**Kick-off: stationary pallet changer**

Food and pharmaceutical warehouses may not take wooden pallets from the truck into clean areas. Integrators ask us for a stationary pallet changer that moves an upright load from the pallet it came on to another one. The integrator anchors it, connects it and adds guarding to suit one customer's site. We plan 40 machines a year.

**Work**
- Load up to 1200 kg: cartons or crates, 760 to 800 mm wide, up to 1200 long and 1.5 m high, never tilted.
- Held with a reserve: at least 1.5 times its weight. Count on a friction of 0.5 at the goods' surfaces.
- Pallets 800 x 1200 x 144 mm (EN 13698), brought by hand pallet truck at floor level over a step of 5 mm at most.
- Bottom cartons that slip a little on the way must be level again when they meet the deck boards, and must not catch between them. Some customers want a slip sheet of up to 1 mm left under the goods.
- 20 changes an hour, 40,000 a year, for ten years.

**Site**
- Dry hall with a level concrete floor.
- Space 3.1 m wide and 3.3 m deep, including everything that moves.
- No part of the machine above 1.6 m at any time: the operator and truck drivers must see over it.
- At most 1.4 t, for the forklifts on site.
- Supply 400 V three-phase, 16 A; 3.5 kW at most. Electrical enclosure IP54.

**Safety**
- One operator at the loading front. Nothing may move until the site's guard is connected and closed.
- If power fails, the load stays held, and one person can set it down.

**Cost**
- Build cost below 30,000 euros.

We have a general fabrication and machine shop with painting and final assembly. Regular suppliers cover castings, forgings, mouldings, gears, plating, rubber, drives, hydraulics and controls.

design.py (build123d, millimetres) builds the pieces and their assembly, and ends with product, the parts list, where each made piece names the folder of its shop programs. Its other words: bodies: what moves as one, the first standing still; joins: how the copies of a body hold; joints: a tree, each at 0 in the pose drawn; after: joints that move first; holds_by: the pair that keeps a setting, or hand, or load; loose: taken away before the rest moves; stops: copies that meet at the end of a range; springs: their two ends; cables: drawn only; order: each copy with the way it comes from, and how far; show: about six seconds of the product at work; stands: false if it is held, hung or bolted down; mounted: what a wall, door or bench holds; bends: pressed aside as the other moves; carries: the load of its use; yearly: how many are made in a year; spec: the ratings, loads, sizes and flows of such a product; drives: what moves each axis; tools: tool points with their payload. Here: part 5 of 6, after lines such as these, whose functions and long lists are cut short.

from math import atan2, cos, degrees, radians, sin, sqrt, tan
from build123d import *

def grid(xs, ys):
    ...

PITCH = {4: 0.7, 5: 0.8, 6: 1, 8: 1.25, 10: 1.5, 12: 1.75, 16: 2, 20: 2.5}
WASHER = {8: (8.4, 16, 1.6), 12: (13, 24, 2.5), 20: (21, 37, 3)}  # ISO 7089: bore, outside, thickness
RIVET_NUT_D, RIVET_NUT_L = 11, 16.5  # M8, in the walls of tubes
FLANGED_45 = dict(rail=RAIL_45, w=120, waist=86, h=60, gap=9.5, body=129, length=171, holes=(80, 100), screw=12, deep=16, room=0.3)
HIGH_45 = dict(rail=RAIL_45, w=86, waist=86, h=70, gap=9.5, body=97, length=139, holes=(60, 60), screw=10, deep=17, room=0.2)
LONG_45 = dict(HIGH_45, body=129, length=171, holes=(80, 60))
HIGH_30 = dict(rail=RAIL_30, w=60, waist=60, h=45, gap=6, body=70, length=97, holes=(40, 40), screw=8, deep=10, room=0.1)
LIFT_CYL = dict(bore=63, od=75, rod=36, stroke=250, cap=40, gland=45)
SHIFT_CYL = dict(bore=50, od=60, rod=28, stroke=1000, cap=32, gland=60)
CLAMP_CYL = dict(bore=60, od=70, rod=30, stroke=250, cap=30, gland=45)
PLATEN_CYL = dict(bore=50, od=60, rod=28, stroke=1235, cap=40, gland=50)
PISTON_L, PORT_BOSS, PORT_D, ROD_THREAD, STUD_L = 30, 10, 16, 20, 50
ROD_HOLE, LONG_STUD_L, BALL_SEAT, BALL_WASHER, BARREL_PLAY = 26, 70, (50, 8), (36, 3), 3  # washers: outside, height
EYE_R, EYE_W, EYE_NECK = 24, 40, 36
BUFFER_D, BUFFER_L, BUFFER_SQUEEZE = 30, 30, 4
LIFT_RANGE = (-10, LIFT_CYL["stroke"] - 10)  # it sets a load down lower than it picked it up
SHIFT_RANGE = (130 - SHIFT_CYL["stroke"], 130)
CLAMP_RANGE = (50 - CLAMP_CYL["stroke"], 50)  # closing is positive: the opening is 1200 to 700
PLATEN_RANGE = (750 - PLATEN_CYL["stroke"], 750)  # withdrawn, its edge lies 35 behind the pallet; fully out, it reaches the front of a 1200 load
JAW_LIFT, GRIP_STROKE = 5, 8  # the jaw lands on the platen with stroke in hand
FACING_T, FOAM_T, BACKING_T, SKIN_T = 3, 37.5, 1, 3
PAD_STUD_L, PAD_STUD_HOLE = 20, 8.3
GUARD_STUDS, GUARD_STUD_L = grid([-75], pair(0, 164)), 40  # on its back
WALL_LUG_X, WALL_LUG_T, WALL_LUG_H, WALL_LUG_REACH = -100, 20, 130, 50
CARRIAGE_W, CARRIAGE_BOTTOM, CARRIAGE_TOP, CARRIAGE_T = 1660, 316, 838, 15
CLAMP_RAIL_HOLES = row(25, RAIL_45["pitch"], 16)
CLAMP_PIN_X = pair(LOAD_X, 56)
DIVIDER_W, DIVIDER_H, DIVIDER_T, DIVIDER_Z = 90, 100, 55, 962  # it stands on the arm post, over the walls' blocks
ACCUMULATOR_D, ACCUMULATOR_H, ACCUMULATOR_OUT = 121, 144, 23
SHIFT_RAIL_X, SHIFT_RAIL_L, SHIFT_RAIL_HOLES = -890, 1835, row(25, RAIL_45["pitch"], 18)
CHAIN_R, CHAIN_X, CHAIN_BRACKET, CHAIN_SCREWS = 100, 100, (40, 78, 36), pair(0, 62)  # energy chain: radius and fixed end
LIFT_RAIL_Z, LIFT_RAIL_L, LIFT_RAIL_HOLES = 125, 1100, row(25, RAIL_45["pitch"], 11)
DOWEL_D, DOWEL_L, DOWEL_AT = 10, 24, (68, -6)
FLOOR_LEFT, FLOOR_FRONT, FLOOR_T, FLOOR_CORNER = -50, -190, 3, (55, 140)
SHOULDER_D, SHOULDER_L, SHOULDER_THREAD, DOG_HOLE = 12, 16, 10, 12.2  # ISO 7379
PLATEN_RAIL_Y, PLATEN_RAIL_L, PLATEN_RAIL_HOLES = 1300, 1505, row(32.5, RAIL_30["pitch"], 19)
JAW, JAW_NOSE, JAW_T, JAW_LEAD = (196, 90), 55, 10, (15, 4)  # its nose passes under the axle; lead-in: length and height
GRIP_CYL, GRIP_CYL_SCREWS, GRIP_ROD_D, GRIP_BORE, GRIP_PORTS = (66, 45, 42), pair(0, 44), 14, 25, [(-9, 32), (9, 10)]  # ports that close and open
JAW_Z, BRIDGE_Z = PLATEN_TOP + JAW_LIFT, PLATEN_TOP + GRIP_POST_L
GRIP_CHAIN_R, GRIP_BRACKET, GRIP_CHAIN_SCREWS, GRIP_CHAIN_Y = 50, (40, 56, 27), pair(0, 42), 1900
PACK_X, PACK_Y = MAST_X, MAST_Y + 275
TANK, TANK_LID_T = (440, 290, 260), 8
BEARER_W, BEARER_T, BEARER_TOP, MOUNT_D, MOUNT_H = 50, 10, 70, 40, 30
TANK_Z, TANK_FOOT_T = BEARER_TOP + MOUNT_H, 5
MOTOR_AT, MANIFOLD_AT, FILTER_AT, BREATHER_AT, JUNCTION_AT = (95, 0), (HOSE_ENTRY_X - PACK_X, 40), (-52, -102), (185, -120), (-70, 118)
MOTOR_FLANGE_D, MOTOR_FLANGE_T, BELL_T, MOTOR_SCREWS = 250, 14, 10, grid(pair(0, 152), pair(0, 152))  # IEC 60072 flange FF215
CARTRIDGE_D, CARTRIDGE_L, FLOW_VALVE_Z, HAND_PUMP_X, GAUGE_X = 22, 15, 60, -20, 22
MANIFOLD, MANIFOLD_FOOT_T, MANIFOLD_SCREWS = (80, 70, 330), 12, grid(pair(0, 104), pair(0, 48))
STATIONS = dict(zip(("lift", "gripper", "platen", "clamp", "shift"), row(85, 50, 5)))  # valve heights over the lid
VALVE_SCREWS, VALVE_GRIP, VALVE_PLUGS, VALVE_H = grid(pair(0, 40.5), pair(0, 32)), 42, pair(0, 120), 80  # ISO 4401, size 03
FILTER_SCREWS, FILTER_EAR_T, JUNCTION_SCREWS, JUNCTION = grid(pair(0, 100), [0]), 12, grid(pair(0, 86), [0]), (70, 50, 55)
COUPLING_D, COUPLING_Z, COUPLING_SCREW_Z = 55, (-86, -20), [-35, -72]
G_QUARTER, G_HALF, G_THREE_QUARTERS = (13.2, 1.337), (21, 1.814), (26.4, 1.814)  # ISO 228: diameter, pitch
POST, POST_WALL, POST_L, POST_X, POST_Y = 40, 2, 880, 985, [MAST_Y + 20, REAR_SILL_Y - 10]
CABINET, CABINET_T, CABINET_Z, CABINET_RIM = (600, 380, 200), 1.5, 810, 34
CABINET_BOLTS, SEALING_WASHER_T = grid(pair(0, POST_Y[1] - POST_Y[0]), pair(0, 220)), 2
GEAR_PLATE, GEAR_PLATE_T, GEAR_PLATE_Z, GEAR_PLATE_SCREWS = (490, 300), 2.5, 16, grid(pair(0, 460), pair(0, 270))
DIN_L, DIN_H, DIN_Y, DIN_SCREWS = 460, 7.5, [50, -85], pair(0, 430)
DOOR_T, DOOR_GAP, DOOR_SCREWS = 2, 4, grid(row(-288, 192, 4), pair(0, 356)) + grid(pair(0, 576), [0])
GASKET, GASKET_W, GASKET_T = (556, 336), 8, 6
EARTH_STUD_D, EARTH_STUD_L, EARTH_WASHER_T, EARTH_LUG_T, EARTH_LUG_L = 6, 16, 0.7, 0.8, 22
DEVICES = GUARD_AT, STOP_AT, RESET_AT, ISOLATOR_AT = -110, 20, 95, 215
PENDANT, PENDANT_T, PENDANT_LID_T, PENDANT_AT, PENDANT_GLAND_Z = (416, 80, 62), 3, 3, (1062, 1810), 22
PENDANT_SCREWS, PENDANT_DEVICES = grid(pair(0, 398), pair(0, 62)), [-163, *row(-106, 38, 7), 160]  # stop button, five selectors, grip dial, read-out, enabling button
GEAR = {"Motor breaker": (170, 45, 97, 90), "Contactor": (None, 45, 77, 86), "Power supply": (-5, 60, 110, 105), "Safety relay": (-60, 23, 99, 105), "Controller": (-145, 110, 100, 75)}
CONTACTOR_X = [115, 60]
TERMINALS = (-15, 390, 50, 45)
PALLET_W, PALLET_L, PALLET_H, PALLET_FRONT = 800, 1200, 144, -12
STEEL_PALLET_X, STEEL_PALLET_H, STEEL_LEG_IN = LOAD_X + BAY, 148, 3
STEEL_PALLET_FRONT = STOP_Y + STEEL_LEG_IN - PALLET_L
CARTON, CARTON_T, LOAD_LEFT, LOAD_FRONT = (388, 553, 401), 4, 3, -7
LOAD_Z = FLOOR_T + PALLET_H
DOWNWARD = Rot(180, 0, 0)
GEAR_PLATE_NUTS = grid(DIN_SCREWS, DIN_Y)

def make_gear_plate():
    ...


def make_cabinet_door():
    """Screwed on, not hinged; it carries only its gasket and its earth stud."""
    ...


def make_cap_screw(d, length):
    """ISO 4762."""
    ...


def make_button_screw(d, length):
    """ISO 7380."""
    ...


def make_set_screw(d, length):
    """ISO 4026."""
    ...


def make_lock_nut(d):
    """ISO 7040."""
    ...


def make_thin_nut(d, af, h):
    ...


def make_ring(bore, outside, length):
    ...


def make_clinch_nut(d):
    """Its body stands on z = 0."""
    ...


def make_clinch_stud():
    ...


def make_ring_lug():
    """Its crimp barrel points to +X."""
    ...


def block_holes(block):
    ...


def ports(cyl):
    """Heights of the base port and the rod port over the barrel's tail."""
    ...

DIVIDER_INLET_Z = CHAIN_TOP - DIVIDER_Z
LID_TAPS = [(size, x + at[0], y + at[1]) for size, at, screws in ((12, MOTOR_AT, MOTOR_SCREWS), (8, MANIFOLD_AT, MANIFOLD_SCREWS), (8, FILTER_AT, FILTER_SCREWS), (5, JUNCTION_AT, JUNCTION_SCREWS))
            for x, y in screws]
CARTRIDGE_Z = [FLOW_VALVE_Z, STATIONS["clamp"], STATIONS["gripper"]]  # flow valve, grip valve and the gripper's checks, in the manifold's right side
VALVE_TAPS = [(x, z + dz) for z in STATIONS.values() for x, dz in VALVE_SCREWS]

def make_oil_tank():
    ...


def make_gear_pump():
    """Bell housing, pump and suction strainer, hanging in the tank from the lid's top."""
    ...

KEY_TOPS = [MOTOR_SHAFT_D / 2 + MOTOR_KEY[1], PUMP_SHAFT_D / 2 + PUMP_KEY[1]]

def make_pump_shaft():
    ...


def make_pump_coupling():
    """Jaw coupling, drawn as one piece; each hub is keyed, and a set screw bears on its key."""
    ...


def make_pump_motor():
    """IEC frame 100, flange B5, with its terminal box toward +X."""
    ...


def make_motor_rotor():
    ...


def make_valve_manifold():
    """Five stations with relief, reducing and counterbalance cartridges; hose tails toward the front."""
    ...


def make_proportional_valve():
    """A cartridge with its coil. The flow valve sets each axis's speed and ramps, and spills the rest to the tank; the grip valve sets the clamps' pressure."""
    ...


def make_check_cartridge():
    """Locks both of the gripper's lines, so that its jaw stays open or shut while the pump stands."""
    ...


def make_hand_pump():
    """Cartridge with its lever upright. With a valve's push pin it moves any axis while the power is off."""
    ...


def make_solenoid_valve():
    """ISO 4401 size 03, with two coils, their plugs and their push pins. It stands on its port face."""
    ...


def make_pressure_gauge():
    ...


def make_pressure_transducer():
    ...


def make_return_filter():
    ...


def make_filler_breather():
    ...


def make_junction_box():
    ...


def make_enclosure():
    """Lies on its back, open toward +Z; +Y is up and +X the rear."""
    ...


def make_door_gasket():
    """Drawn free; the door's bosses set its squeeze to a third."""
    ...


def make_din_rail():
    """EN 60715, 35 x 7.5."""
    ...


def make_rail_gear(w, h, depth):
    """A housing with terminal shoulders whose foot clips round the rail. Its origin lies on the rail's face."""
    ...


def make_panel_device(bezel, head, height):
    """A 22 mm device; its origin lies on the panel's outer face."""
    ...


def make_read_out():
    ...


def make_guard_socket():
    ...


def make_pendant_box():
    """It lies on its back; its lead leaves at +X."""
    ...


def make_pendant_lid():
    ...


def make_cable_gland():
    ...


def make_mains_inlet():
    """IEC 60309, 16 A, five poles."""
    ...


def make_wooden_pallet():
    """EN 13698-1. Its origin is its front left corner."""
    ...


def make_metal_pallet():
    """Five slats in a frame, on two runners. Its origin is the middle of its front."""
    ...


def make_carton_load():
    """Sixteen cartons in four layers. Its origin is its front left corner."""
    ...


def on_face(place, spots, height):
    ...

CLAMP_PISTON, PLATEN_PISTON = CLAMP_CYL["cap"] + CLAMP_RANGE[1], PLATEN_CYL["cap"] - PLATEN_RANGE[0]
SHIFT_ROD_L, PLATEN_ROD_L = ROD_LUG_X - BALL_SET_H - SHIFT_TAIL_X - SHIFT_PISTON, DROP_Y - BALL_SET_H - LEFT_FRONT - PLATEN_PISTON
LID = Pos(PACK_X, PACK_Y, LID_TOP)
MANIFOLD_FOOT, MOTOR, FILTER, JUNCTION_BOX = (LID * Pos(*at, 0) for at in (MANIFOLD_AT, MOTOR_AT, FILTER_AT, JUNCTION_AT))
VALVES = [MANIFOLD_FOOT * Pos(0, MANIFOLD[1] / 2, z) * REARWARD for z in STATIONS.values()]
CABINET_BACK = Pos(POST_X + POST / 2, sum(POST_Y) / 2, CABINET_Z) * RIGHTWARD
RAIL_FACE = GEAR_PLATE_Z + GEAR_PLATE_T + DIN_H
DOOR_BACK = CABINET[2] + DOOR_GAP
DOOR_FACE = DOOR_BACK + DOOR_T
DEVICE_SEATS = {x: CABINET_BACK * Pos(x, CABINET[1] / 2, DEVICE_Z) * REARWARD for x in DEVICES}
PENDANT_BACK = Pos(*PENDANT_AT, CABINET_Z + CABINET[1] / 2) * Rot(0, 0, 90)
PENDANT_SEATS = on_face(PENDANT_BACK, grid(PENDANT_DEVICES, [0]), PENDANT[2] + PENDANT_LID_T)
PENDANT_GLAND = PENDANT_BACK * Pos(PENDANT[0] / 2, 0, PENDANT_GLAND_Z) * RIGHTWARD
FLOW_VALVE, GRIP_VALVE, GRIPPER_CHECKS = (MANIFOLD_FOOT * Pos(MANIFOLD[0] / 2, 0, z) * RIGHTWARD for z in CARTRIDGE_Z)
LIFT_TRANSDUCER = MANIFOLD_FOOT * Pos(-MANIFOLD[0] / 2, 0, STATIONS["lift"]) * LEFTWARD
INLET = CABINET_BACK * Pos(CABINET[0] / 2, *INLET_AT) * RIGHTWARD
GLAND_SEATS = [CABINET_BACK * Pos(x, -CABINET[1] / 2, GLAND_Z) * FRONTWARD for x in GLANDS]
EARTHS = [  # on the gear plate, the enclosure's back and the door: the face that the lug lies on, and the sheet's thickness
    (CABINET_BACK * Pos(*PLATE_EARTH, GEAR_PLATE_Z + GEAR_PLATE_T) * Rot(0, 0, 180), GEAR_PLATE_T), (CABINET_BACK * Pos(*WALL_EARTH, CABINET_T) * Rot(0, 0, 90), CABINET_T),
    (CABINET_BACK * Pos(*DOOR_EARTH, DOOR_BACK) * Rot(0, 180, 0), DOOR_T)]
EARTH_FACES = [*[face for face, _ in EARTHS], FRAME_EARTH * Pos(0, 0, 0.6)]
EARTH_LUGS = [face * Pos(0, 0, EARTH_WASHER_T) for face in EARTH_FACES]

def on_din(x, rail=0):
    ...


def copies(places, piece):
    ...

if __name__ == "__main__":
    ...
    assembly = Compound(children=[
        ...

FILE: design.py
        Pos(PACK_X, PACK_Y, TANK_Z) * make_oil_tank(),  # Oil tank-1
        MOTOR * make_gear_pump(),  # Gear pump-1
        MOTOR * Pos(0, 0, BELL_T) * Rot(0, 0, 90) * make_pump_motor(),  # Pump motor-1
        MOTOR * Pos(0, 0, BELL_T) * make_motor_rotor(),  # Pump motor rotor-1
        MOTOR * make_pump_shaft(),  # Gear pump shaft-1
        MOTOR * make_pump_coupling(),  # Pump coupling-1

        *copies([MOTOR * Pos(r + 10, 0, z) * Rot(0, 90, 0) for r, z in zip(KEY_TOPS, COUPLING_SCREW_Z)], make_set_screw(6, 10)),  # Coupling screw, thread lock
        *copies(on_face(MOTOR, MOTOR_SCREWS, BELL_T + MOTOR_FLANGE_T), make_cap_screw(12, 40)),  # Motor screw
        MANIFOLD_FOOT * make_valve_manifold(),  # Valve manifold-1
        *copies(VALVES, make_solenoid_valve()),  # Solenoid valve
        *copies([place for valve in VALVES for place in on_face(valve, VALVE_SCREWS, VALVE_GRIP)], make_cap_screw(5, 50)),  # Valve screw
        MANIFOLD_FOOT * Pos(GAUGE_X, 0, MANIFOLD[2]) * make_pressure_gauge(),  # Pressure gauge-1
        MANIFOLD_FOOT * Pos(HAND_PUMP_X, 0, MANIFOLD[2]) * make_hand_pump(),  # Hand pump-1
        FLOW_VALVE * make_proportional_valve(),  # Flow valve-1
        GRIP_VALVE * make_proportional_valve(),  # Grip valve-1
        GRIPPER_CHECKS * make_check_cartridge(),  # Gripper check valve-1
        LIFT_TRANSDUCER * make_pressure_transducer(),  # Lift transducer-1
        FILTER * make_return_filter(),  # Return filter-1
        *copies(on_face(MANIFOLD_FOOT, MANIFOLD_SCREWS, MANIFOLD_FOOT_T) + on_face(FILTER, FILTER_SCREWS, FILTER_EAR_T), make_cap_screw(8, 25)),  # Lid screw
        LID * Pos(*BREATHER_AT, 0) * make_filler_breather(),  # Filler breather-1
        JUNCTION_BOX * make_junction_box(),  # Valve junction box-1
        *copies(on_face(JUNCTION_BOX, JUNCTION_SCREWS, 3), make_cap_screw(5, 12)),  # Junction box screw, nylon patch

        CABINET_BACK * make_enclosure(),  # Enclosure-1
        *copies(on_face(CABINET_BACK, CABINET_BOLTS, CABINET_T), make_ring(*WASHER[8][:2], SEALING_WASHER_T)),  # Cabinet washer
        *copies(on_face(CABINET_BACK, CABINET_BOLTS, CABINET_T + SEALING_WASHER_T), make_cap_screw(8, 55)),  # Cabinet screw
        *copies([place * DOWNWARD for place in on_face(CABINET_BACK, CABINET_BOLTS, -POST)], make_lock_nut(8)),  # Cabinet nut
        CABINET_BACK * Pos(0, 0, GEAR_PLATE_Z) * make_gear_plate(),  # Gear plate-1
        *copies(on_face(CABINET_BACK, GEAR_PLATE_SCREWS, GEAR_PLATE_Z + GEAR_PLATE_T) + on_face(CABINET_BACK, DOOR_SCREWS, DOOR_FACE), make_button_screw(6, 12)),  # Panel screw, thread lock
        *copies(on_face(CABINET_BACK, grid([0], DIN_Y), RAIL_FACE - DIN_H), make_din_rail()),  # DIN rail
        *copies(on_face(CABINET_BACK, GEAR_PLATE_NUTS, RAIL_FACE - DIN_H + 1), make_button_screw(5, 8)),  # DIN rail screw, thread lock
        *copies([place * DOWNWARD for place in on_face(CABINET_BACK, GEAR_PLATE_NUTS, GEAR_PLATE_Z)], make_clinch_nut(5)),  # DIN rail nut
        on_din(GEAR["Motor breaker"][0]) * make_rail_gear(*GEAR["Motor breaker"][1:]),  # Motor breaker-1
        *copies([on_din(x) for x in CONTACTOR_X], make_rail_gear(*GEAR["Contactor"][1:])),  # Contactor
        on_din(GEAR["Power supply"][0]) * make_rail_gear(*GEAR["Power supply"][1:]),  # Power supply-1
        on_din(GEAR["Safety relay"][0]) * make_rail_gear(*GEAR["Safety relay"][1:]),  # Safety relay-1
        on_din(GEAR["Controller"][0]) * make_rail_gear(*GEAR["Controller"][1:]),  # Controller-1
        on_din(TERMINALS[0], 1) * make_rail_gear(*TERMINALS[1:]),  # Terminal strip-1
        *copies([*GLAND_SEATS, PENDANT_GLAND], make_cable_gland()),  # Cable gland
        *copies([*[seat * Pos(0, 0, -CABINET_T - 5) for seat in GLAND_SEATS], PENDANT_GLAND * Pos(0, 0, -PENDANT_T - 5)], make_thin_nut(16, 22, 5)),  # Gland nut
        INLET * make_mains_inlet(),  # Mains inlet-1
        INLET * Pos(0, 0, -CABINET_T - 7) * make_thin_nut(40, 50, 7),  # Inlet nut-1
        CABINET_BACK * Pos(0, 0, DOOR_BACK) * make_cabinet_door(),  # Cabinet door-1
        CABINET_BACK * Pos(0, 0, DOOR_BACK - GASKET_T) * make_door_gasket(),  # Door gasket-1
        PENDANT_BACK * make_pendant_box(),  # Pendant box-1
        PENDANT_BACK * Pos(0, 0, PENDANT[2]) * make_pendant_lid(),  # Pendant lid-1
        *copies(on_face(PENDANT_BACK, PENDANT_SCREWS, PENDANT[2] + PENDANT_LID_T), make_button_screw(4, 12)),  # Pendant screw
        *copies(PENDANT_SEATS[1:-3], make_panel_device(30, 0, 28)),  # Axis selector
        PENDANT_SEATS[-3] * make_panel_device(30, 26, 28),  # Grip dial-1
        PENDANT_SEATS[-2] * make_read_out(),  # Grip read-out-1
        PENDANT_SEATS[-1] * make_panel_device(30, 24, 24),  # Enabling button-1
        *copies([DEVICE_SEATS[STOP_AT], PENDANT_SEATS[0]], make_panel_device(60, 40, 48)),  # Emergency stop button
        DEVICE_SEATS[GUARD_AT] * make_guard_socket(),  # Guard socket-1
        DEVICE_SEATS[RESET_AT] * make_panel_device(30, 24, 24),  # Reset button-1
        DEVICE_SEATS[ISOLATOR_AT] * make_panel_device(66, 0, 36),  # Main switch-1
        *copies([seat * Pos(0, 0, -t - 6) for seats_in, t in ((DEVICE_SEATS.values(), CABINET_T), (PENDANT_SEATS, PENDANT_LID_T)) for seat in seats_in], make_thin_nut(22, 28, 6)),  # Button nut
        *copies([face * Pos(0, 0, -t) for face, t in EARTHS], make_clinch_stud()),  # Earth stud
        *copies(EARTH_FACES, make_ring(EARTH_STUD_D + 0.4, 11, EARTH_WASHER_T)),  # Earth lock washer
        *copies(EARTH_LUGS, make_ring_lug()),  # Earth lug
        *copies([lug * Pos(0, 0, EARTH_LUG_T) for lug in EARTH_LUGS], make_thin_nut(EARTH_STUD_D, 10, 5.2)),  # Earth nut

        Pos(0, PALLET_FRONT, FLOOR_T) * make_wooden_pallet(),  # Wooden pallet-1
        Pos(STEEL_PALLET_X, STEEL_PALLET_FRONT, 0) * make_metal_pallet(),  # Metal pallet-1
        Pos(LOAD_LEFT, LOAD_FRONT, LOAD_Z) * make_carton_load(),  # Carton load-1
    ])


# ================================================================ product
def c(name, *numbers):
    return [f"{name}-{n}" for n in numbers or (1,)]


def run(name, count, first=1):
    return c(name, *range(first, first + count))


def put(names, way, travel):
    return {"put": names, "from": way, "travel": travel}


def along(names, *moves):
    return {"put": names, "path": [list(move) for move in moves]}


def each(names, way, travel):
    return [put([name], way, travel) for name in names]


def group(name, steps, way, travel):
    return [{"group": name, "steps": steps}, put(["@" + name], way, travel)]


def joined(how, host, *names):
    return [[name, host, how] for name in names]


def thread(male, d, start, end, pitch=None):
    return {"male": male, "d": d, "pitch": pitch or PITCH[d], "from": list(start), "to": list(end)}


def made(material, finish, *names):
    return {name: {"folder": name.lower().replace(" ", "_"), "material": material, "finish": finish} for name in names}


def bought(what, finish=None, material=None, grams=None, threads=None, **more):
    given = {"bought": what, "finish": finish, "material": material, "grams": grams, "threads": threads, **more}
    return {key: value for key, value in given.items() if value is not None}


def rail_piece(size, length, kg_per_m):
    return bought(f"profile rail HGR{size} x {length}", BRIGHT, "bearing steel 100Cr6", round(length * kg_per_m))


def block_piece(name, block, grams):
    return bought(f"profile rail block {name}", BRIGHT, "bearing steel 100Cr6", grams, [thread(False, block["screw"], (x, y, block["h"]), (x, y, block["h"] - block["deep"])) for x, y in block_holes(block)])


def cylinder_pieces(name, cyl, grams, rod_length=None, stud=STUD_L, tail_stud=False):
    what = f"hydraulic cylinder {cyl['bore']}/{cyl['rod']} x {cyl['stroke']}, double acting, 160 bar"
    face = cyl["od"] / 2 + PORT_BOSS
    threads = [thread(False, PORT_D, (face, 0, z), (face - 12, 0, z), 1.5) for z in ports(cyl)] + [thread(True, ROD_THREAD, (0, 0, 0), (0, 0, -STUD_L))] * tail_stud
    rod = rod_length and [thread(True, ROD_THREAD, (0, 0, rod_length), (0, 0, rod_length + stud))]
    return {f"{name} cylinder barrel": bought(what, BLACK, S355, grams[0], threads), f"{name} cylinder rod": bought(what, "chrome", "steel C45", grams[1], rod),
            **{f"{name} {seal}": bought(what, "black rubber", "rubber NBR") for seal in SEALS}}


def cylinder(name, n=1):
    """Barrel, rod and seals."""
    return [f"{name} {part}-{n}" for part in ("cylinder barrel", "cylinder rod", *SEALS)]


def panel_piece(what, finish, grams):
    return bought(what, finish, "PA6-GF30 V0", grams, [thread(True, 22, (0, 0, 0), (0, 0, -16), 1.5)])


S235, S355, GALVANISED = "mild steel S235", "structural steel S355", "galvanised steel DX51D"
BLACK, ZINC, BRIGHT, GREY = "#1f2028 paint", "zinc steel", "steel", "#c5c7c4 paint"
UP, DOWN, LEFT, RIGHT, FRONT, REAR = [0, 0, 1], [0, 0, -1], [-1, 0, 0], [1, 0, 0], [0, -1, 0], [0, 1, 0]
GAUGE_THREAD = [thread(True, G_QUARTER[0], (0, 0, 0), (0, 0, -11), G_QUARTER[1])]
CARTRIDGE_THREAD = [thread(True, CARTRIDGE_D, (0, 0, 0), (0, 0, -CARTRIDGE_L), 1.5)]
PENDANT_UNIT = "pendant station for nine 22 mm devices, IP65"
LID_FACE = TANK[2] + TANK_LID_T
GRIP_CYLINDER = f"hydraulic short-stroke block cylinder {GRIP_BORE}/{GRIP_ROD_D} x {GRIP_STROKE}, double acting, 160 bar"
SEALS = ("rod seal", "wiper", "piston seal")
MOTOR_UNIT, PUMP_UNIT = "three-phase motor 400 V 3 kW 1450 rpm, IEC 100 B5", "gear pump 7.5 cm3, 11 L/min, 160 bar, with bell housing and strainer"
ROLLER = "polyurethane load roller 85 x 88"
PORT_THREAD = [thread(True, PORT_D, (0, 0, 0), (0, 0, -10), 1.5)]
GRIP_STUD = JAW_Z + JAW_T - BRIDGE_Z + GRIP_CYL[2]

pieces = {
    **made(S355, BLACK, "Left beam", "Right beam", "Cross beam", "Centre beam", "Rear tie", "Mast sill", "Rear sill", "Upright", "Brace", "Cabinet post",
           "Mast foot", "End plate", "Lift foot lug", "Beam plate", "Bulkhead", "Mast bulkhead", "Lift plate", "Lift cheek", "Tail lug", "Saddle",
           "Carriage plate", "Carriage ridge", "Block pad", "Rod lug", "Buffer lug", "Clamp anchor",
           "Wall bottom tube", "Wall rib", "Wall post", "Wall skin", "Root plate", "Right root plate", "Root rib", "Wall lug", "Pallet stop",
           "Wall top tube", "Rib stub", "Lift rib", "Mast flange", "Mast pad", "Brace lug", "Track beam", "Track plate", "Track bush"),
    **made(S235, BLACK, "Foot", "Left toe", "Right toe", "Beam cap", "Cradle", "Side guard", "Floor plate", "Kerb", "Platen seat", "Axle post", "Lift seat", "Mast head", "Mast panel",
           "Cover bar", "Mast cover", "Pack bearer", "Beam box", "Arm post", "Hose arm", "Post cap", "Pad backing", "Stop lug", "Lead hook", "Rib spigot", "Sill strap", "Chain tray"),
    **made(S235, ZINC, "Pallet guide", "Guide bar", "Root guard", "Platen sled", "Drop lug", "Drop gusset", "Stand base", "Stand cheek", "Stand block", "Gripper jaw", "Gripper bridge", "Stop dog", "Stop bar"),
    **made("free-cutting steel 11SMnPb30", ZINC, "Axle sleeve", "Axle collar", "Axle cap", "Gripper post"),
    **made(GALVANISED, ZINC, "Hose tray", "Gear plate"),
    **made("steel DC01", GREY, "Cabinet door"),
    **made("steel C45", ZINC, "Cylinder pin"),
    **made("hardened shaft steel", "blackened steel", "Roller axle"),
    **made("stainless steel 304", "stainless steel", "Platen"),
    **made("spring steel", "blackened steel", "Gripper spring"),
    **made("acetal (POM)", "white plastic", "Slide pad"),
    **made("foam", "#2b2c33 plastic", "Pad foam"),
    **made("rubber NR", "black rubber", "Pad facing"),
    **made(S355, BLACK, "Carriage angle", "Long block pad"),
    "Lift rail": rail_piece(45, LIFT_RAIL_L, 10.4), "Shift rail": rail_piece(45, SHIFT_RAIL_L, 10.4), "Clamp rail": rail_piece(45, CARRIAGE_W, 10.4), "Platen rail": rail_piece(30, PLATEN_RAIL_L, 4.5),
    **{f"{name} rail cap": bought("cap C12 for a size 45 rail, aluminium", "aluminium", "aluminium 6061-T6") for name in ("Lift", "Shift", "Clamp")},
    "Platen rail cap": bought("cap C8 for a size 30 rail, aluminium", "aluminium", "aluminium 6061-T6"),
    "Lift block": block_piece("HGW45HC", FLANGED_45, 3690), "Clamp block": block_piece("HGW45HC", FLANGED_45, 3690),
    "Shift block": block_piece("HGH45CA with angled grease nipple", HIGH_45, 2730), "Platen block": block_piece("HGH30CA", HIGH_30, 880),
    "Long shift block": block_piece("HGH45HA with angled grease nipple", LONG_45, 3610),
    **cylinder_pieces("Lift", LIFT_CYL, (6100, 3600)),
    **cylinder_pieces("Shift", SHIFT_CYL, (9300, 5800), SHIFT_ROD_L, LONG_STUD_L, True),
    **cylinder_pieces("Clamp", CLAMP_CYL, (4900, 2600), CLAMP_PIN_X[0] - EYE_NECK - CLAMP_PISTON - WALL_LUG_X - WALL_LUG_T),
    **cylinder_pieces("Platen", PLATEN_CYL, (10800, 7200), PLATEN_ROD_L, LONG_STUD_L, True),
    "Gripper cylinder body": bought(GRIP_CYLINDER, "aluminium", "aluminium 7075-T6", 330, [thread(False, 6, (x, 0, GRIP_CYL[2]), (x, 0, GRIP_CYL[2] - 14)) for x in GRIP_CYL_SCREWS]),
    "Gripper cylinder rod": bought(GRIP_CYLINDER, "chrome", "steel C45", 65, [thread(True, 8, (0, 0, GRIP_STUD), (0, 0, GRIP_STUD - JAW_T + 1))]),
    "Hose elbow": bought("swivel elbow M16 x 1.5 with DN6 hose tail", ZINC, S235, 130, PORT_THREAD),
    "Pipe elbow": bought("swivel elbow M16 x 1.5 for 10 mm pipe", ZINC, S235, 85, PORT_THREAD),
    "Holding valve": bought("load-holding valve M16 x 1.5 with lowering throttle, 250 bar", ZINC, S235, 380, PORT_THREAD),
    "Flow divider": bought("flow divider block 50:50 with three pilot-operated checks, relief valve 130 bar, bleed screw and two ports, 210 bar", "aluminium", "aluminium 7075-T6", 1900,
                           [thread(False, G_QUARTER[0], *[(0, DIVIDER_INLET_Z, z) for z in (0, 12)], G_QUARTER[1]),
                            thread(False, G_HALF[0], *[(0, DIVIDER_H / 2 - y, ACCUMULATOR_OUT) for y in (0, 15)], G_HALF[1])]),
    "Grip accumulator": bought("diaphragm accumulator 0.75 L, 210 bar, G1/2, filled with nitrogen to 18 bar", BLACK, S355, 2800, [thread(True, G_HALF[0], (0, 0, 0), (0, 0, -12), G_HALF[1])]),
    "Hose clamp": bought("hose clamp DIN 3015, 12 mm", "aluminium", "aluminium 6061-T6", 160),
    "Loop clamp": bought("triple hose clamp DIN 3015, 12 mm", "black plastic", "PP", 95),
    "Chain bracket": bought(f"end bracket with strain relief, of an energy chain 25 x 57, R{CHAIN_R}", "black plastic", "PA6-GF30", 90),
    "Gripper chain bracket": bought(f"end bracket with strain relief, of an energy chain 18 x 30, R{GRIP_CHAIN_R}", "black plastic", "PA6-GF30", 45),
    "Spherical washer": bought("spherical washer set DIN 6319 C and G, M20", "blackened steel", "case-hardening steel 16MnCr5"),
    "Sunk wall screw": bought("low-head cap screw DIN 7984 M12 x 30", ZINC, "bolt steel 23MnB4", None, [thread(True, 12, (0, 0, 0), (0, 0, -30))]),
    "Stop screw, thread lock": bought(f"shoulder screw ISO 7379 {SHOULDER_D} x {SHOULDER_L}", "blackened steel", "alloy steel 42CrMo4", None,
                                      [thread(True, SHOULDER_THREAD, (0, 0, -SHOULDER_L), (0, 0, -2 * SHOULDER_L))]),
    "Cable tie": bought("cable tie 7.6 x 300", "black plastic", "PA6", 3),
    "Buffer": bought(f"rubber buffer {BUFFER_D} x {BUFFER_L} with M8 stud", "black rubber", "rubber NR", 36, [thread(True, 8, (0, 0, 0), (0, 0, -14))]),
    "Rubber mount": bought("rubber mount 40 x 30 with two M8 studs", "black rubber", "rubber NR", 80, [thread(True, 8, (0, 0, 0), (0, 0, -BEARER_T)), thread(True, 8, (0, 0, MOUNT_H), (0, 0, MOUNT_H + 18))]),
    "End switch": bought("inductive limit switch 24 V PNP, flat, 8 mm range", ZINC, "zinc", 45),
    "Open switch": bought("inductive switch M12 24 V PNP, 4 mm range, in a clamp block", ZINC, "zinc", 140),
    "Roller core": bought(ROLLER, BRIGHT, S235, 1080), "Roller tyre": bought(ROLLER, "#8c3a2e plastic", "TPU", 280),
    "Roller bearing inner ring": bought("BEARING 6204"), "Roller bearing outer ring": bought("BEARING 6204"),
    "Grommet": bought("grommet 11 x 22 x 3", "black rubber", "rubber NBR"),
    "Hose grommet": bought("split grommet 12 x 22 x 3", "black rubber", "rubber NBR"),
    "Tray edge trim": bought("edge trim for 5 mm sheet", "black rubber", "rubber NBR"),
    "Beam edge trim": bought("edge trim for 12 mm plate", "black rubber", "rubber NBR"),
    "Door gasket": bought(f"self-adhesive foam gasket {GASKET_W} x {GASKET_T}", "black rubber", "foam"),
    "Lead clip": bought("P-clip DIN 3016 for a 5 mm lead", ZINC, "steel DC01", 3),
    "Rivet nut": bought("rivet nut M8, reduced head", ZINC, S235, 6, [thread(False, 8, (0, 0, 9 - RIVET_NUT_L), (0, 0, -RIVET_NUT_L))]),
    "Cabinet washer": bought("bonded sealing washer 8.4 x 16 x 2", ZINC, S235),
    "Guard stud": bought(f"weld stud ISO 13918 M8 x {GUARD_STUD_L}", ZINC, S235, 12, [thread(True, 8, (0, 0, 0.6), (0, 0, GUARD_STUD_L))]),
    "Frame earth stud": bought(f"weld stud ISO 13918 M6 x {EARTH_STUD_L}", BRIGHT, S235, 3, [thread(True, EARTH_STUD_D, (0, 0, 0.6), (0, 0, EARTH_STUD_L))]),
    "Slide pad sleeve": bought("spacer sleeve 8.4 x 12 x 45", ZINC, S235),
    "Earth lock washer": bought("serrated lock washer DIN 6798 A 6.4", ZINC, "spring steel"),
    "Platen block washer": bought("wedge-locking washer pair 8.7 x 13.5 x 2.5", ZINC, "spring steel"),
    "Earth lug": bought("ring lug DIN 46234 6 x 2.5", "tin", "copper"),
    "Circlip": bought("circlip DIN 471 25 x 1.2", "blackened steel", "spring steel", 2, flexible=True),
    "Pad stud": bought("weld screw DIN 34817 M8 x 20", BRIGHT, S235, 11, [thread(True, 8, (0, 0, BACKING_T), (0, 0, PAD_STUD_L))]),
    **{name: bought("ISO4762 M12x35", ZINC) for name in ("Lift rail screw", "Shift rail screw", "Clamp rail screw", "Track screw")},
    "Beam end screw": bought("ISO7380 M6x10", "blackened steel"),
    "Mast dowel": bought(f"ISO2338 {DOWEL_D}x{DOWEL_L}"),
    **{name: bought(what, ZINC) for name, what in {
        "Wall screw": "ISO4762 M12x40", "Mast screw": "ISO4762 M12x25", "Brace screw": "ISO4762 M12x40", "Brace washer": "ISO7089 M12", "Brace nut": "ISO7040 M12",
        "Gripper chain screw, thread lock": "ISO4762 M6x35", "Chain tray nut": "CLINCH M6",
        "Lift block screw": "ISO4762 M12x25", "Chain bracket screw, thread lock": "ISO4762 M6x50", "Buffer lug screw, thread lock": "ISO10642 M8x30", "Pendant screw": "ISO7380 M4x12",
        "Motor screw": "ISO4762 M12x40", "Lid screw": "ISO4762 M8x25", "Valve screw": "ISO4762 M5x50", "Junction box screw, nylon patch": "ISO4762 M5x12",
        "Platen rail screw": "ISO4762 M8x25", "Slide pad screw": "ISO4762 M8x65", "Hose clamp screw": "ISO4762 M6x55", "Loop clamp screw": "ISO4762 M6x55", "Divider screw": "ISO4762 M6x65",
        "Open switch screw, thread lock": "ISO4762 M5x12", "Base screw": "ISO7380 M8x25", "Platen block screw": "ISO4762 M8x20", "Platen screw, thread lock": "ISO7380 M8x12", "Cabinet screw": "ISO4762 M8x55",
        "Blanking screw": "ISO7380 M10x12", "Tray screw, thread lock": "ISO7380 M6x12", "Panel screw, thread lock": "ISO7380 M6x12", "DIN rail screw, thread lock": "ISO7380 M5x8", "Switch screw": "ISO7380 M4x16",
        "Shift block screw": "ISO10642 M10x30", "Axle screw": "ISO10642 M8x30", "Gripper post screw": "ISO10642 M8x80", "Gripper cylinder screw": "ISO10642 M6x20", "Collar screw": "ISO4026 M4x4",
        "Cover screw, thread lock": "ISO7380 M6x12", "Coupling screw, thread lock": "ISO4026 M6x10", "Earth stud": "STUD M6x16", "Earth nut": "ISO4032 M6", "Slide pad washer": "ISO7089 M8",
        "Clip screw, thread lock": "ISO7380 M4x6", "Tray nut": "CLINCH M6", "DIN rail nut": "CLINCH M5", "Cabinet nut": "ISO7040 M8", "Guard nut": "ISO7040 M8", "Guard washer": "ISO7089 M8", "Pad washer": "ISO7089 M8",
        "Cylinder nut": "ISO7040 M20", "Pad nut": "ISO7040 M8", "Pack nut": "ISO7040 M8", "Cylinder washer": "ISO7089 M20", "Wall washer": "ISO7089 M12"}.items()},
    "Oil tank": bought("hydraulic tank 30 L with tapped lid, sight glass and drain", BLACK, S235, 18000,
                       [*[thread(False, size, (x, y, LID_FACE), (x, y, LID_FACE - 2 * size)) for size, x, y in LID_TAPS],
                        thread(False, G_THREE_QUARTERS[0], (*BREATHER_AT, LID_FACE), (*BREATHER_AT, TANK[2]), G_THREE_QUARTERS[1])]),
    "Gear pump": bought(PUMP_UNIT, "aluminium", "aluminium A380", 3600), "Gear pump shaft": bought(PUMP_UNIT, BRIGHT, "case-hardening steel 16MnCr5", 300),
    "Pump motor": bought(MOTOR_UNIT, "#3c4f6b paint", "aluminium A380", 14500), "Pump motor rotor": bought(MOTOR_UNIT, BRIGHT, "steel C45", 7500),
    "Pump coupling": bought("jaw coupling size 24, keyed bores 28 and 15", "aluminium", "aluminium 6061-T6", 360,
                            [thread(False, 6, (COUPLING_D / 2, 0, z), (r + 0.3, 0, z)) for r, z in zip(KEY_TOPS, COUPLING_SCREW_Z)]),
    "Valve manifold": bought("valve manifold, five stations NG6, with relief, reducing and counterbalance valves", "aluminium", "aluminium 7075-T6", 6000,
                             [*[thread(False, 5, (x, MANIFOLD[1] / 2, z), (x, MANIFOLD[1] / 2 - 12, z)) for x, z in VALVE_TAPS],
                              thread(False, G_QUARTER[0], *[(GAUGE_X, 0, MANIFOLD[2] - z) for z in (0, 14)], G_QUARTER[1]),
                              thread(False, G_QUARTER[0], *[(x - MANIFOLD[0] / 2, 0, STATIONS["lift"]) for x in (0, 14)], G_QUARTER[1]),
                              thread(False, CARTRIDGE_D, *[(HAND_PUMP_X, 0, MANIFOLD[2] - z) for z in (0, CARTRIDGE_L + 3)], 1.5),
                              *[thread(False, CARTRIDGE_D, *[(MANIFOLD[0] / 2 - x, 0, z) for x in (0, CARTRIDGE_L + 3)], 1.5) for z in CARTRIDGE_Z]]),
    "Flow valve": bought("proportional three-way flow control valve, cartridge, 0 to 12 L/min, 24 V 0.7 A", "dark grey paint", S235, 400, CARTRIDGE_THREAD),
    "Grip valve": bought("proportional pressure reducing valve, cartridge, 20 to 100 bar, 24 V 0.7 A", "dark grey paint", S235, 400, CARTRIDGE_THREAD),
    "Gripper check valve": bought("double pilot-operated check valve, cartridge, 210 bar", ZINC, S235, 120, CARTRIDGE_THREAD),
    "Hand pump": bought("hand pump, cartridge, 8 cm3 a stroke, 200 bar", ZINC, S235, 750, CARTRIDGE_THREAD),
    "Solenoid valve": bought("4/3 solenoid valve NG6 with manual override, 24 V 1.25 A", "dark grey paint", "cast iron", 1900),
    "Pressure gauge": bought("pressure gauge 63 mm, 250 bar, G1/4", "stainless steel", "stainless steel 304", 210, GAUGE_THREAD),
    "Grip transducer": bought("pressure transducer 0 to 160 bar, 24 V, 4 to 20 mA, G1/4", "stainless steel", "stainless steel 304", 120, GAUGE_THREAD),
    "Lift transducer": bought("pressure transducer 0 to 160 bar, 24 V, 4 to 20 mA, G1/4", "stainless steel", "stainless steel 304", 120, GAUGE_THREAD),
    "Return filter": bought("tank-top return filter 25 L/min, 10 micron", "black plastic", "PA6-GF30", 450),
    "Filler breather": bought("filler breather G3/4", "black plastic", "PA6", 70, [thread(True, G_THREE_QUARTERS[0], (0, 0, 0), (0, 0, -12), G_THREE_QUARTERS[1])]),
    "Valve junction box": bought("junction box IP67 for thirteen 24 V leads", "grey plastic", "PC V0", 150),
    "Enclosure": bought("steel enclosure 600 x 380 x 200, IP54", GREY, "steel DC01", 7800,
                        [thread(False, 6, (x, y, z), (x, y, z - deep)) for spots, z, deep in ((DOOR_SCREWS, DOOR_BACK, 14), (GEAR_PLATE_SCREWS, GEAR_PLATE_Z, 12)) for x, y in spots]),
    "DIN rail": bought("DIN rail 35 x 7.5 x 460", ZINC, "steel DC01", 160),
    "Motor breaker": bought("motor circuit breaker 400 V 5.5 to 8 A", "dark grey plastic", "PA6 V0", 350),
    "Contactor": bought("contactor 400 V 9 A, coil 24 V", "dark grey plastic", "PA6 V0", 480),
    "Power supply": bought("power supply 400 V to 24 V 10 A, fused", "aluminium", "PC V0", 900),
    "Safety relay": bought("two-channel safety relay 24 V 6 A, with inputs for stop buttons, light curtain and enabling button", "yellow plastic", "PA6 V0", 210),
    "Controller": bought("PLC 24 V, 24 inputs, 16 outputs of 2 A, two of them PWM; three analogue inputs and one analogue output", "grey plastic", "PC V0", 420),
    "Terminal strip": bought("terminal strip, 72 ways, with earth terminals, a 6 A and a 2 A fuse", "grey plastic", "PA6 V0", 520),
    "Cable gland": bought("GLAND M16", "grey plastic"),
    "Gland nut": bought("gland lock nut M16 x 1.5", "grey plastic", "PA6", 2, [thread(False, 16, (0, 0, 0), (0, 0, 5), 1.5)]),
    "Mains inlet": bought("appliance inlet IEC 60309, 400 V 16 A, 3P+N+E", "red plastic", "PA6 V0", 170, [thread(True, 40, (0, 0, 0), (0, 0, -20), 1.5)]),
    "Inlet nut": bought("gland lock nut M40 x 1.5", "grey plastic", "PA6", 9, [thread(False, 40, (0, 0, 0), (0, 0, 7), 1.5)]),
    "Axis selector": panel_piece("selector switch 22 mm, three positions, spring return, 24 V", "black plastic", 60),
    "Grip dial": panel_piece("potentiometer 22 mm, 10 kOhm, with detents", "black plastic", 45),
    "Grip read-out": panel_piece("panel read-out 22 mm, three digits, 4 to 20 mA", "black plastic", 35),
    "Emergency stop button": panel_piece("emergency stop button 22 mm, two NC contacts, 24 V", "red plastic", 90),
    "Enabling button": panel_piece("enabling push button 22 mm, three positions, two contacts, 24 V", "black plastic", 50),
    "Guard socket": panel_piece("panel socket 22 mm, M12, eight poles, 24 V", "black plastic", 40),
    "Pendant box": bought(PENDANT_UNIT, "yellow plastic", "PC V0", 510, [thread(False, 4, (x, y, PENDANT[2]), (x, y, PENDANT[2] - 12)) for x, y in PENDANT_SCREWS]),
    "Pendant lid": bought("lid of a pendant station, with its seal and nine holes", "yellow plastic", "PC V0", 110),
    "Reset button": panel_piece("push button 22 mm, 24 V", "blue plastic", 45),
    "Main switch": panel_piece("main switch 400 V 16 A, three poles, lockable", "red plastic", 160),
    "Button nut": bought("ring nut M22 x 1.5", "black plastic", "PA6", 3, [thread(False, 22, (0, 0, 0), (0, 0, 6), 1.5)]),
    "Wooden pallet": bought("EUR pallet 800 x 1200, EN 13698-1", "pine", "pine", 22000, prop=True),
    "Metal pallet": bought("aluminium pallet 800 x 1200", "aluminium", "aluminium 6063-T6", 12000, prop=True),
    "Carton load": bought("16 cartons 388 x 553 x 401", "#b08560 paint", "card", prop=True),
}


ROOT_PLATES = {1: "Root plate-1", 2: "Right root plate-1"}


def of_wall(n, name, count):
    return run(name, count, count * (n - 1) + 1)


def edge_tubes(n):
    return c("Wall bottom tube", n) + c("Wall top tube", n)


def wall_welds(n):
    """Stubs and edge tubes are bevelled and welded right through to the root plate, and the toes ground. Each rib is butt-welded to its stub and ground flush.

    At 20 kN a stub's root sees 100 MPa, its splice 83 and an edge tube's root 62: some 750,000 full grips. The skin is stitch-welded to them all.
    """
    skin, root, post, ribs, stubs = f"Wall skin-{n}", ROOT_PLATES[n], f"Wall post-{n}", of_wall(n, "Wall rib", 2), of_wall(n, "Rib stub", 2)
    return [*joined("weld", post, *edge_tubes(n), *ribs, *of_wall(n, "Post cap", 2)), *joined("weld", root, *edge_tubes(n), *stubs, skin, f"Wall lug-{n}", *of_wall(n, "Root rib", 4)),
            *[join for stub, rib, spigot in zip(stubs, ribs, of_wall(n, "Rib spigot", 2)) for join in joined("weld", stub, rib, spigot)], *joined("weld", skin, *edge_tubes(n), *ribs, *stubs, post),
            *joined("weld", f"Root guard-{n}", *of_wall(n, "Guard stud", 2)), *joined("weld", f"Pad backing-{n}", *of_wall(n, "Pad stud", 12)), *joined("glue", f"Pad foam-{n}", f"Pad backing-{n}", f"Pad facing-{n}")]


def wall_steps(n):
    """The root is welded and its seats are milled first, while it is short enough for the mill."""
    outside, inside = (LEFT, RIGHT) if n == 1 else (RIGHT, LEFT)
    root = [{"put": [ROOT_PLATES[n]]}, put(c("Wall lug", n) + of_wall(n, "Root rib", 4), REAR, 70), put(of_wall(n, "Rib stub", 2), FRONT, 40), put(of_wall(n, "Rib spigot", 2), FRONT, 20)]
    frame = [{"put": c("Wall post", n)}, put(c("Post cap", 2 * n - 1), DOWN, 20), put(c("Post cap", 2 * n), UP, 20),
             put(edge_tubes(n) + of_wall(n, "Wall rib", 2), REAR, 60), *group(f"root {n}", root, REAR, 400), put(c("Wall skin", n), inside, 400),
             {"group": f"guard {n}", "steps": [{"put": c("Root guard", n)}, put(of_wall(n, "Guard stud", 2), REAR, 20)]}, along([f"@guard {n}"], (0, -40, 0), (260 * outside[0], 0, 0)),
             *[put(of_wall(n, name, 2), REAR, 30) for name in ("Guard washer", "Guard nut")], put(of_wall(n, "Clamp block", 4), REAR, 70),
             *[along(of_wall(n, name, 4), (0, -50, 0), (100 * outside[0], 0, 0)) for name in ("Wall washer", "Wall screw")], put(of_wall(n, "Sunk wall screw", 12), FRONT, 50)]
    pad = [{"put": c("Pad backing", n)}, put(of_wall(n, "Pad stud", 12), inside, 30), put(c("Pad foam", n), inside, 50), put(c("Pad facing", n), inside, 20)]
    return group(f"wall {n}", [*frame, *group(f"pad {n}", pad, inside, 400), *[put(of_wall(n, name, 12), outside, 30) for name in ("Pad washer", "Pad nut")]], outside, 780)


def wall_body(n):
    singles = ("Wall bottom tube", "Wall top tube", "Wall post", "Wall skin", "Wall lug", "Root guard", "Pad backing", "Pad foam", "Pad facing", "Clamp cylinder rod", "Clamp piston seal")
    counts = {"Wall rib": 2, "Rib stub": 2, "Rib spigot": 2, "Post cap": 2, "Root rib": 4, "Guard stud": 2, "Guard washer": 2, "Guard nut": 2, "Clamp block": 4, "Wall washer": 4, "Wall screw": 4, "Sunk wall screw": 12,
              "Pad stud": 12, "Pad washer": 12, "Pad nut": 12}
    return [ROOT_PLATES[n]] + [f"{name}-{n}" for name in singles] + [copy for name, k in counts.items() for copy in of_wall(n, name, k)] + c("Cylinder washer", 2 + n) + c("Cylinder nut", 2 + n)

def roller_steps(n):
    rings = [[f"Roller bearing {ring} ring-{k}" for ring in ("inner", "outer")] for k in (2 * n - 1, 2 * n)]
    return group(f"roller {n}", [{"put": [f"Roller core-{n}", f"Roller tyre-{n}"]}, put(rings[0], LEFT, 20), put(rings[1], RIGHT, 20)], UP, 100)


def lug_steps(n, way, travel):
    return [put(c(name, n), way, travel) for name in ("Earth lock washer", "Earth lug", "Earth nut")]


def earth_steps(n, behind, before, travel):
    return [put(c("Earth stud", n), behind, 25), *lug_steps(n, before, travel)]


def slide(name, on, moves, at, axis, travel):
    return {"name": name, "type": "slide", "on": on, "moves": moves, "at": list(at), "axis": axis, "range": list(travel)}


# Lift and shift work at 90 bar and peak at the relief's 120; the shift and the clamps are rated as they pull.
# The grip valve gives the clamps what the pendant's dial asks, from 20 bar to 100 for 1200 kg: 20 kN a wall after 5 % for seals and guides.
# That holds twice the load at the facing's friction of 0.6, 1.7 times at 0.5, and just holds it at 0.3.
# Platen and gripper are reduced to 55 bar; the platen is rated as it pushes, which draws it from under the load (8.9 kN at 1200 kg).
CYLINDERS = {  # joint: cylinder, travel, rated and peak newtons, top speed in mm/s as the flow valve meters it
    "lift": (["Lift cylinder barrel-1", "Lift cylinder rod-1"], LIFT_RANGE, 28000, 37000, 55),
    "shift": (["Shift cylinder barrel-1", "Shift cylinder rod-1"], SHIFT_RANGE, 12000, 16000, 90),
    "left clamp": (["Clamp cylinder barrel-1", "Clamp cylinder rod-1"], CLAMP_RANGE, 20000, 21000, 30),
    "right clamp": (["Clamp cylinder barrel-2", "Clamp cylinder rod-2"], CLAMP_RANGE, 20000, 21000, 30),
    "platen": (["Platen cylinder barrel-1", "Platen cylinder rod-1"], PLATEN_RANGE, 10000, 10800, 90),
    "sheet gripper": (["Gripper cylinder body-1", "Gripper cylinder rod-1"], (-JAW_LIFT, 0), 2500, 2700, 20),
}
UPPER_GEAR = [*c("Motor breaker"), *run("Contactor", 2), *c("Power supply"), *c("Safety relay"), *c("Controller")]
CONTROLS = [*c("Guard socket"), *c("Emergency stop button"), *c("Reset button"), *c("Main switch")]
PENDANT_CONTROLS = [*c("Emergency stop button", 2), *run("Axis selector", 5), *c("Grip dial"), *c("Grip read-out"), *c("Enabling button")]
FOOT_HOSTS = ["Track beam-1"] * 2 + ["Right beam-1"] * 2 + ["Centre beam-1", "Cross beam-1", "Right beam-1"]
RAIL_HOLES = {"Lift": len(LIFT_RAIL_HOLES), "Shift": len(SHIFT_RAIL_HOLES), "Clamp": len(CLAMP_RAIL_HOLES), "Platen": len(PLATEN_RAIL_HOLES)}

joins = [  # MAG fillet welds; the pad studs are projection-welded, the guard and frame earth studs stud-welded
    *[[foot, host, "weld"] for foot, host in zip(run("Foot", 7), FOOT_HOSTS)],
    *joined("weld", "Left beam-1", "Cross beam-1", "Left toe-1", "End plate-1", "Cradle-1"), *joined("weld", "Sill strap-1", "Cross beam-1", "Mast sill-1", "Rear sill-1"),
    *joined("weld", "Right beam-1", "Cross beam-1", "Mast sill-1", "Rear sill-1", "Right toe-1", "Beam cap-1", "Beam cap-2"),
    *joined("weld", "Track beam-1", "Track plate-1", "Rear tie-1", "Beam cap-3", "Side guard-1", "Platen seat-1"),
    *joined("weld", "Centre beam-1", "Track plate-1", "Rear tie-1", "Beam cap-4", "Platen seat-2"), *joined("weld", "Chain tray-1", "Track plate-1", "Rear tie-1"),
    *joined("weld", "Cross beam-1", "Axle post-1", *run("Pallet stop", 2), *run("Stop lug", 2), *run("Track bush", 4)), *[[f"Beam cap-{n + 4}", f"Pallet stop-{n}", "weld"] for n in (1, 2)],
    ["Kerb-1", "Floor plate-1", "weld"], ["End plate-1", "Left toe-1", "weld"], ["Lead hook-1", "Cabinet post-2", "weld"], *joined("weld", "Stop bar-1", *run("Stop dog", 2)),
    *joined("weld", "Mast sill-1", *run("Mast pad", 2), *run("Lift foot lug", 2), *run("Pack bearer", 2), "Cabinet post-1", *c("Mast foot", 1, 2)),
    *joined("weld", "Rear sill-1", *run("Brace", 2), *run("Pack bearer", 2), "Cabinet post-2", *c("Mast foot", 3, 4), "Frame earth stud-1"),
    *[[f"Brace-{n}", f"Mast foot-{n + 2}", "weld"] for n in (1, 2)],
    *[join for n in (1, 2) for join in joined("weld", f"Upright-{n}", f"Mast flange-{n}", f"Lift seat-{n}", f"Brace lug-{n}", "Mast head-1", "Mast panel-1", *run("Cover bar", 2))],
    *[[f"Mast dowel-{n}", f"Mast pad-{n}", "press"] for n in (1, 2)],
    ["Guide bar-1", "Pallet guide-1", "weld"], *joined("weld", "Platen sled-1", "Drop lug-1", "Drop gusset-1"), ["Drop gusset-1", "Drop lug-1", "weld"],
    *joined("weld", "Stand base-1", *run("Stand cheek", 2), "Stand block-1"),
    *joined("weld", "Beam plate-1", "Beam box-1", *run("Bulkhead", 2), *run("Mast bulkhead", 2), *run("Lift cheek", 2), "Tail lug-1", "Saddle-1"),
    *joined("weld", "Beam box-1", *run("Bulkhead", 2), *run("Mast bulkhead", 2), *run("Lift cheek", 2), *run("Lift plate", 2), *run("Lift rib", 4)),
    *[join for n in (1, 2) for join in joined("weld", f"Lift plate-{n}", f"Mast bulkhead-{n}", *c("Lift rib", 2 * n - 1, 2 * n))],
    *joined("weld", "Carriage plate-1", "Carriage ridge-1", "Carriage angle-1", *run("Block pad", 2), *run("Long block pad", 2), "Rod lug-1", *run("Clamp anchor", 2), "Arm post-1"),
    ["Hose arm-1", "Arm post-1", "weld"],
    *[join for name, k in RAIL_HOLES.items() for n in (0, 1) for join in joined("press", f"{name} rail-{n + 1}", *run(f"{name} rail cap", k, n * k + 1))],
    *wall_welds(1), *wall_welds(2),
    *[[f"Roller bearing outer ring-{k}", f"Roller core-{(k + 1) // 2}", "press"] for k in range(1, 5)],
    *[[stud, sheet, "press"] for stud, sheet in zip(run("Earth stud", 3), ("Gear plate-1", "Enclosure-1", "Cabinet door-1"))],
    *joined("press", "Beam box-1", *run("Tray nut", 6)), *joined("press", "Chain tray-1", *run("Chain tray nut", 2)), *joined("press", "Gear plate-1", *run("DIN rail nut", 4)),
    *joined("crimp", "Left beam-1", *run("Rivet nut", 6)), *joined("crimp", "Cross beam-1", *run("Rivet nut", 4, 7)),  # they are upset behind the wall
    *joined("snap", "Centre beam-1", *run("Grommet", 4)), *joined("snap", "Beam box-1", *run("Hose grommet", 6), "Tray edge trim-1"), *joined("snap", "Beam plate-1", *run("Beam edge trim", 2)),
    ["Door gasket-1", "Cabinet door-1", "glue"],
    *joined("tie", "Platen cylinder barrel-1", *run("Cable tie", 3)),
    *joined("snap", "DIN rail-1", *UPPER_GEAR), ["Terminal strip-1", "DIN rail-2", "snap"],
    ["Pendant box-1", "Enclosure-1", "rests"],
]

order = [
    # the base, welded in a jig, has no milled face; the lift's foot lugs are welded to the loose sill and reamed in line first
    {"put": c("Left beam")}, *group("cross beam", [{"put": c("Cross beam")}, put(run("Track bush", 4), REAR, 90)], UP, 100), put(c("Sill strap"), UP, 100),
    *group("mast sill", [{"put": c("Mast sill")}, put(run("Lift foot lug", 2), UP, 100)], UP, 100), put(c("Rear sill"), UP, 100), put(c("Right beam"), RIGHT, 100),
    put(c("Foot", 3, 4, 6, 7) + run("Mast foot", 4) + c("Left toe") + c("Right toe"), DOWN, 20), put(run("Pallet stop", 2) + run("Stop lug", 2), FRONT, 40),
    put(c("End plate") + c("Beam cap", 1, 5, 6), FRONT, 60), put(c("Beam cap", 2), REAR, 20), put(c("Cradle"), LEFT, 100),
    put(c("Axle post") + run("Pack bearer", 2) + run("Mast pad", 2) + run("Brace", 2) + run("Cabinet post", 2) + c("Frame earth stud"), UP, 100), put(c("Lead hook"), LEFT, 30),
    # track and mast: each is welded by itself, lies flat on the mill for both its seats, and is coated and screwed on
    *group("track", [{"put": c("Track beam")}, put(c("Rear tie"), RIGHT, 60), put(c("Centre beam"), RIGHT, 60), put(c("Track plate"), FRONT, 40),
                     *group("chain tray", [{"put": c("Chain tray")}, put(run("Chain tray nut", 2), DOWN, 20)], UP, 100), put(c("Foot", 1, 2, 5), DOWN, 20),
                     put(c("Beam cap", 3, 4), REAR, 20), put(c("Side guard"), LEFT, 100), put(run("Platen seat", 2), UP, 100)], UP, 150),
    put(run("Track screw", 4), REAR, 45),
    *group("mast", [{"put": c("Mast panel")}, put(c("Upright", 1), LEFT, 40), put(c("Upright", 2), RIGHT, 40), put(run("Mast flange", 2), DOWN, 20), put(c("Mast head"), UP, 30),
                    put(run("Lift seat", 2) + run("Cover bar", 2), FRONT, 40), put(c("Brace lug", 1), LEFT, 20), put(c("Brace lug", 2), RIGHT, 20)], UP, 900),
    put(run("Mast dowel", 2) + run("Mast screw", 8), UP, 40),
    *[put(run(name, 3, first), way, 45) for first, outside, inside in ((1, LEFT, RIGHT), (4, RIGHT, LEFT)) for name, way in (("Brace screw", outside), ("Brace washer", inside), ("Brace nut", inside))],
    # pallet stop, nuts, clips, rails, end switches and cylinders on the frame
    *group("pallet stop", [{"put": c("Stop bar")}, put(run("Stop dog", 2), FRONT, 30)], UP, 120), put(c("Stop screw, thread lock", 1), RIGHT, 50), put(c("Stop screw, thread lock", 2), LEFT, 50),
    put(run("Rivet nut", 10), UP, 25), *lug_steps(4, UP, 25),
    *[put(run(name, count, first), way, 20) for count, first, way in ((3, 1, FRONT), (3, 4, REAR), (4, 7, RIGHT)) for name in ("Lead clip", "Clip screw, thread lock")],
    put(run("Lift rail", 2), FRONT, 60), *[put(run(f"Lift rail {part}", 22), FRONT, 60) for part in ("screw", "cap")],
    put(run("Platen rail", 2), UP, 40), *[put(run(f"Platen rail {part}", 38), UP, 45) for part in ("screw", "cap")],
    put(c("Grommet", 1, 2), LEFT, 20), put(c("Grommet", 3, 4) + run("End switch", 4), RIGHT, 30), put(run("Switch screw", 8), RIGHT, 25),
    put(cylinder("Lift"), FRONT, 200), along(c("Cylinder pin", 1), (80, 0, 0), (0, -200, 0), (0, 0, 1200)), put(c("Circlip", 1), LEFT, 20), put(c("Holding valve") + c("Hose elbow", 1), REAR, 20),
    along(cylinder("Platen"), (0, 55, 0), (0, 0, 120)), put(c("Cylinder washer", 1), FRONT, 40), put(c("Cylinder nut", 1), FRONT, 40), put(c("Hose elbow", 2, 3), LEFT, 20),
    {"put": run("Cable tie", 3), "in_place": "tied"},
    # platen, gripper and rollers
    put(c("Gripper chain bracket"), UP, 50), put(run("Gripper chain screw, thread lock", 2), UP, 45),
    put(run("Slide pad", 2), UP, 80), *[put(run(f"Slide pad {part}", 4), UP, 90) for part in ("sleeve", "washer", "screw")],
    put(c("Platen block", 1, 3), REAR, 1035), put(c("Platen block", 2, 4), REAR, 875), put(c("Spherical washer", 1), REAR, 80),
    {"group": "sled", "steps": [{"put": c("Platen sled")}, put(c("Drop lug"), DOWN, 30), put(c("Drop gusset"), DOWN, 30),
                                put(c("Gripper chain bracket", 2), DOWN, 30), put(c("Gripper chain screw, thread lock", 3, 4), DOWN, 45)]},
    along(["@sled"], (0, 70, 0), (0, 0, 200)), put(run("Platen block washer", 16), UP, 30), put(run("Platen block screw", 16), UP, 30),
    put(c("Spherical washer", 2), REAR, 50), put(c("Cylinder nut", 5), REAR, 45), put(c("Platen"), UP, 100), put(run("Platen screw, thread lock", 6), UP, 20),
    *group("gripper", [{"put": c("Gripper bridge")}, put(CYLINDERS["sheet gripper"][0], DOWN, 30), put(run("Gripper cylinder screw", 2), UP, 30), put(run("Gripper spring", 2), DOWN, 50),
                       put(c("Gripper jaw"), DOWN, 20), put(run("Gripper post", 2), DOWN, 70)], UP, 80),
    put(run("Gripper post screw", 2), UP, 90),
    *group("stand", [{"put": c("Stand base")}, put(c("Stand block"), UP, 40), put(run("Stand cheek", 2), UP, 40)], UP, 100), put(c("Base screw", 5, 6), UP, 25),
    *roller_steps(1), *roller_steps(2), put(run("Axle collar", 4) + run("Axle sleeve", 2), UP, 80), put(c("Roller axle"), LEFT, 1000),
    put(c("Axle cap", 1), LEFT, 20), put(c("Axle screw", 1), LEFT, 40), put(c("Axle cap", 2), RIGHT, 20), put(c("Axle screw", 2), RIGHT, 40), put(run("Collar screw", 4), UP, 15),
    *group("guide", [{"put": c("Pallet guide")}, put(c("Guide bar"), UP, 60)], UP, 80), put(run("Base screw", 4), UP, 25),
    # lift beam
    put(c("Lift block", 1, 3), UP, 1100), put(c("Lift block", 2, 4), UP, 450),
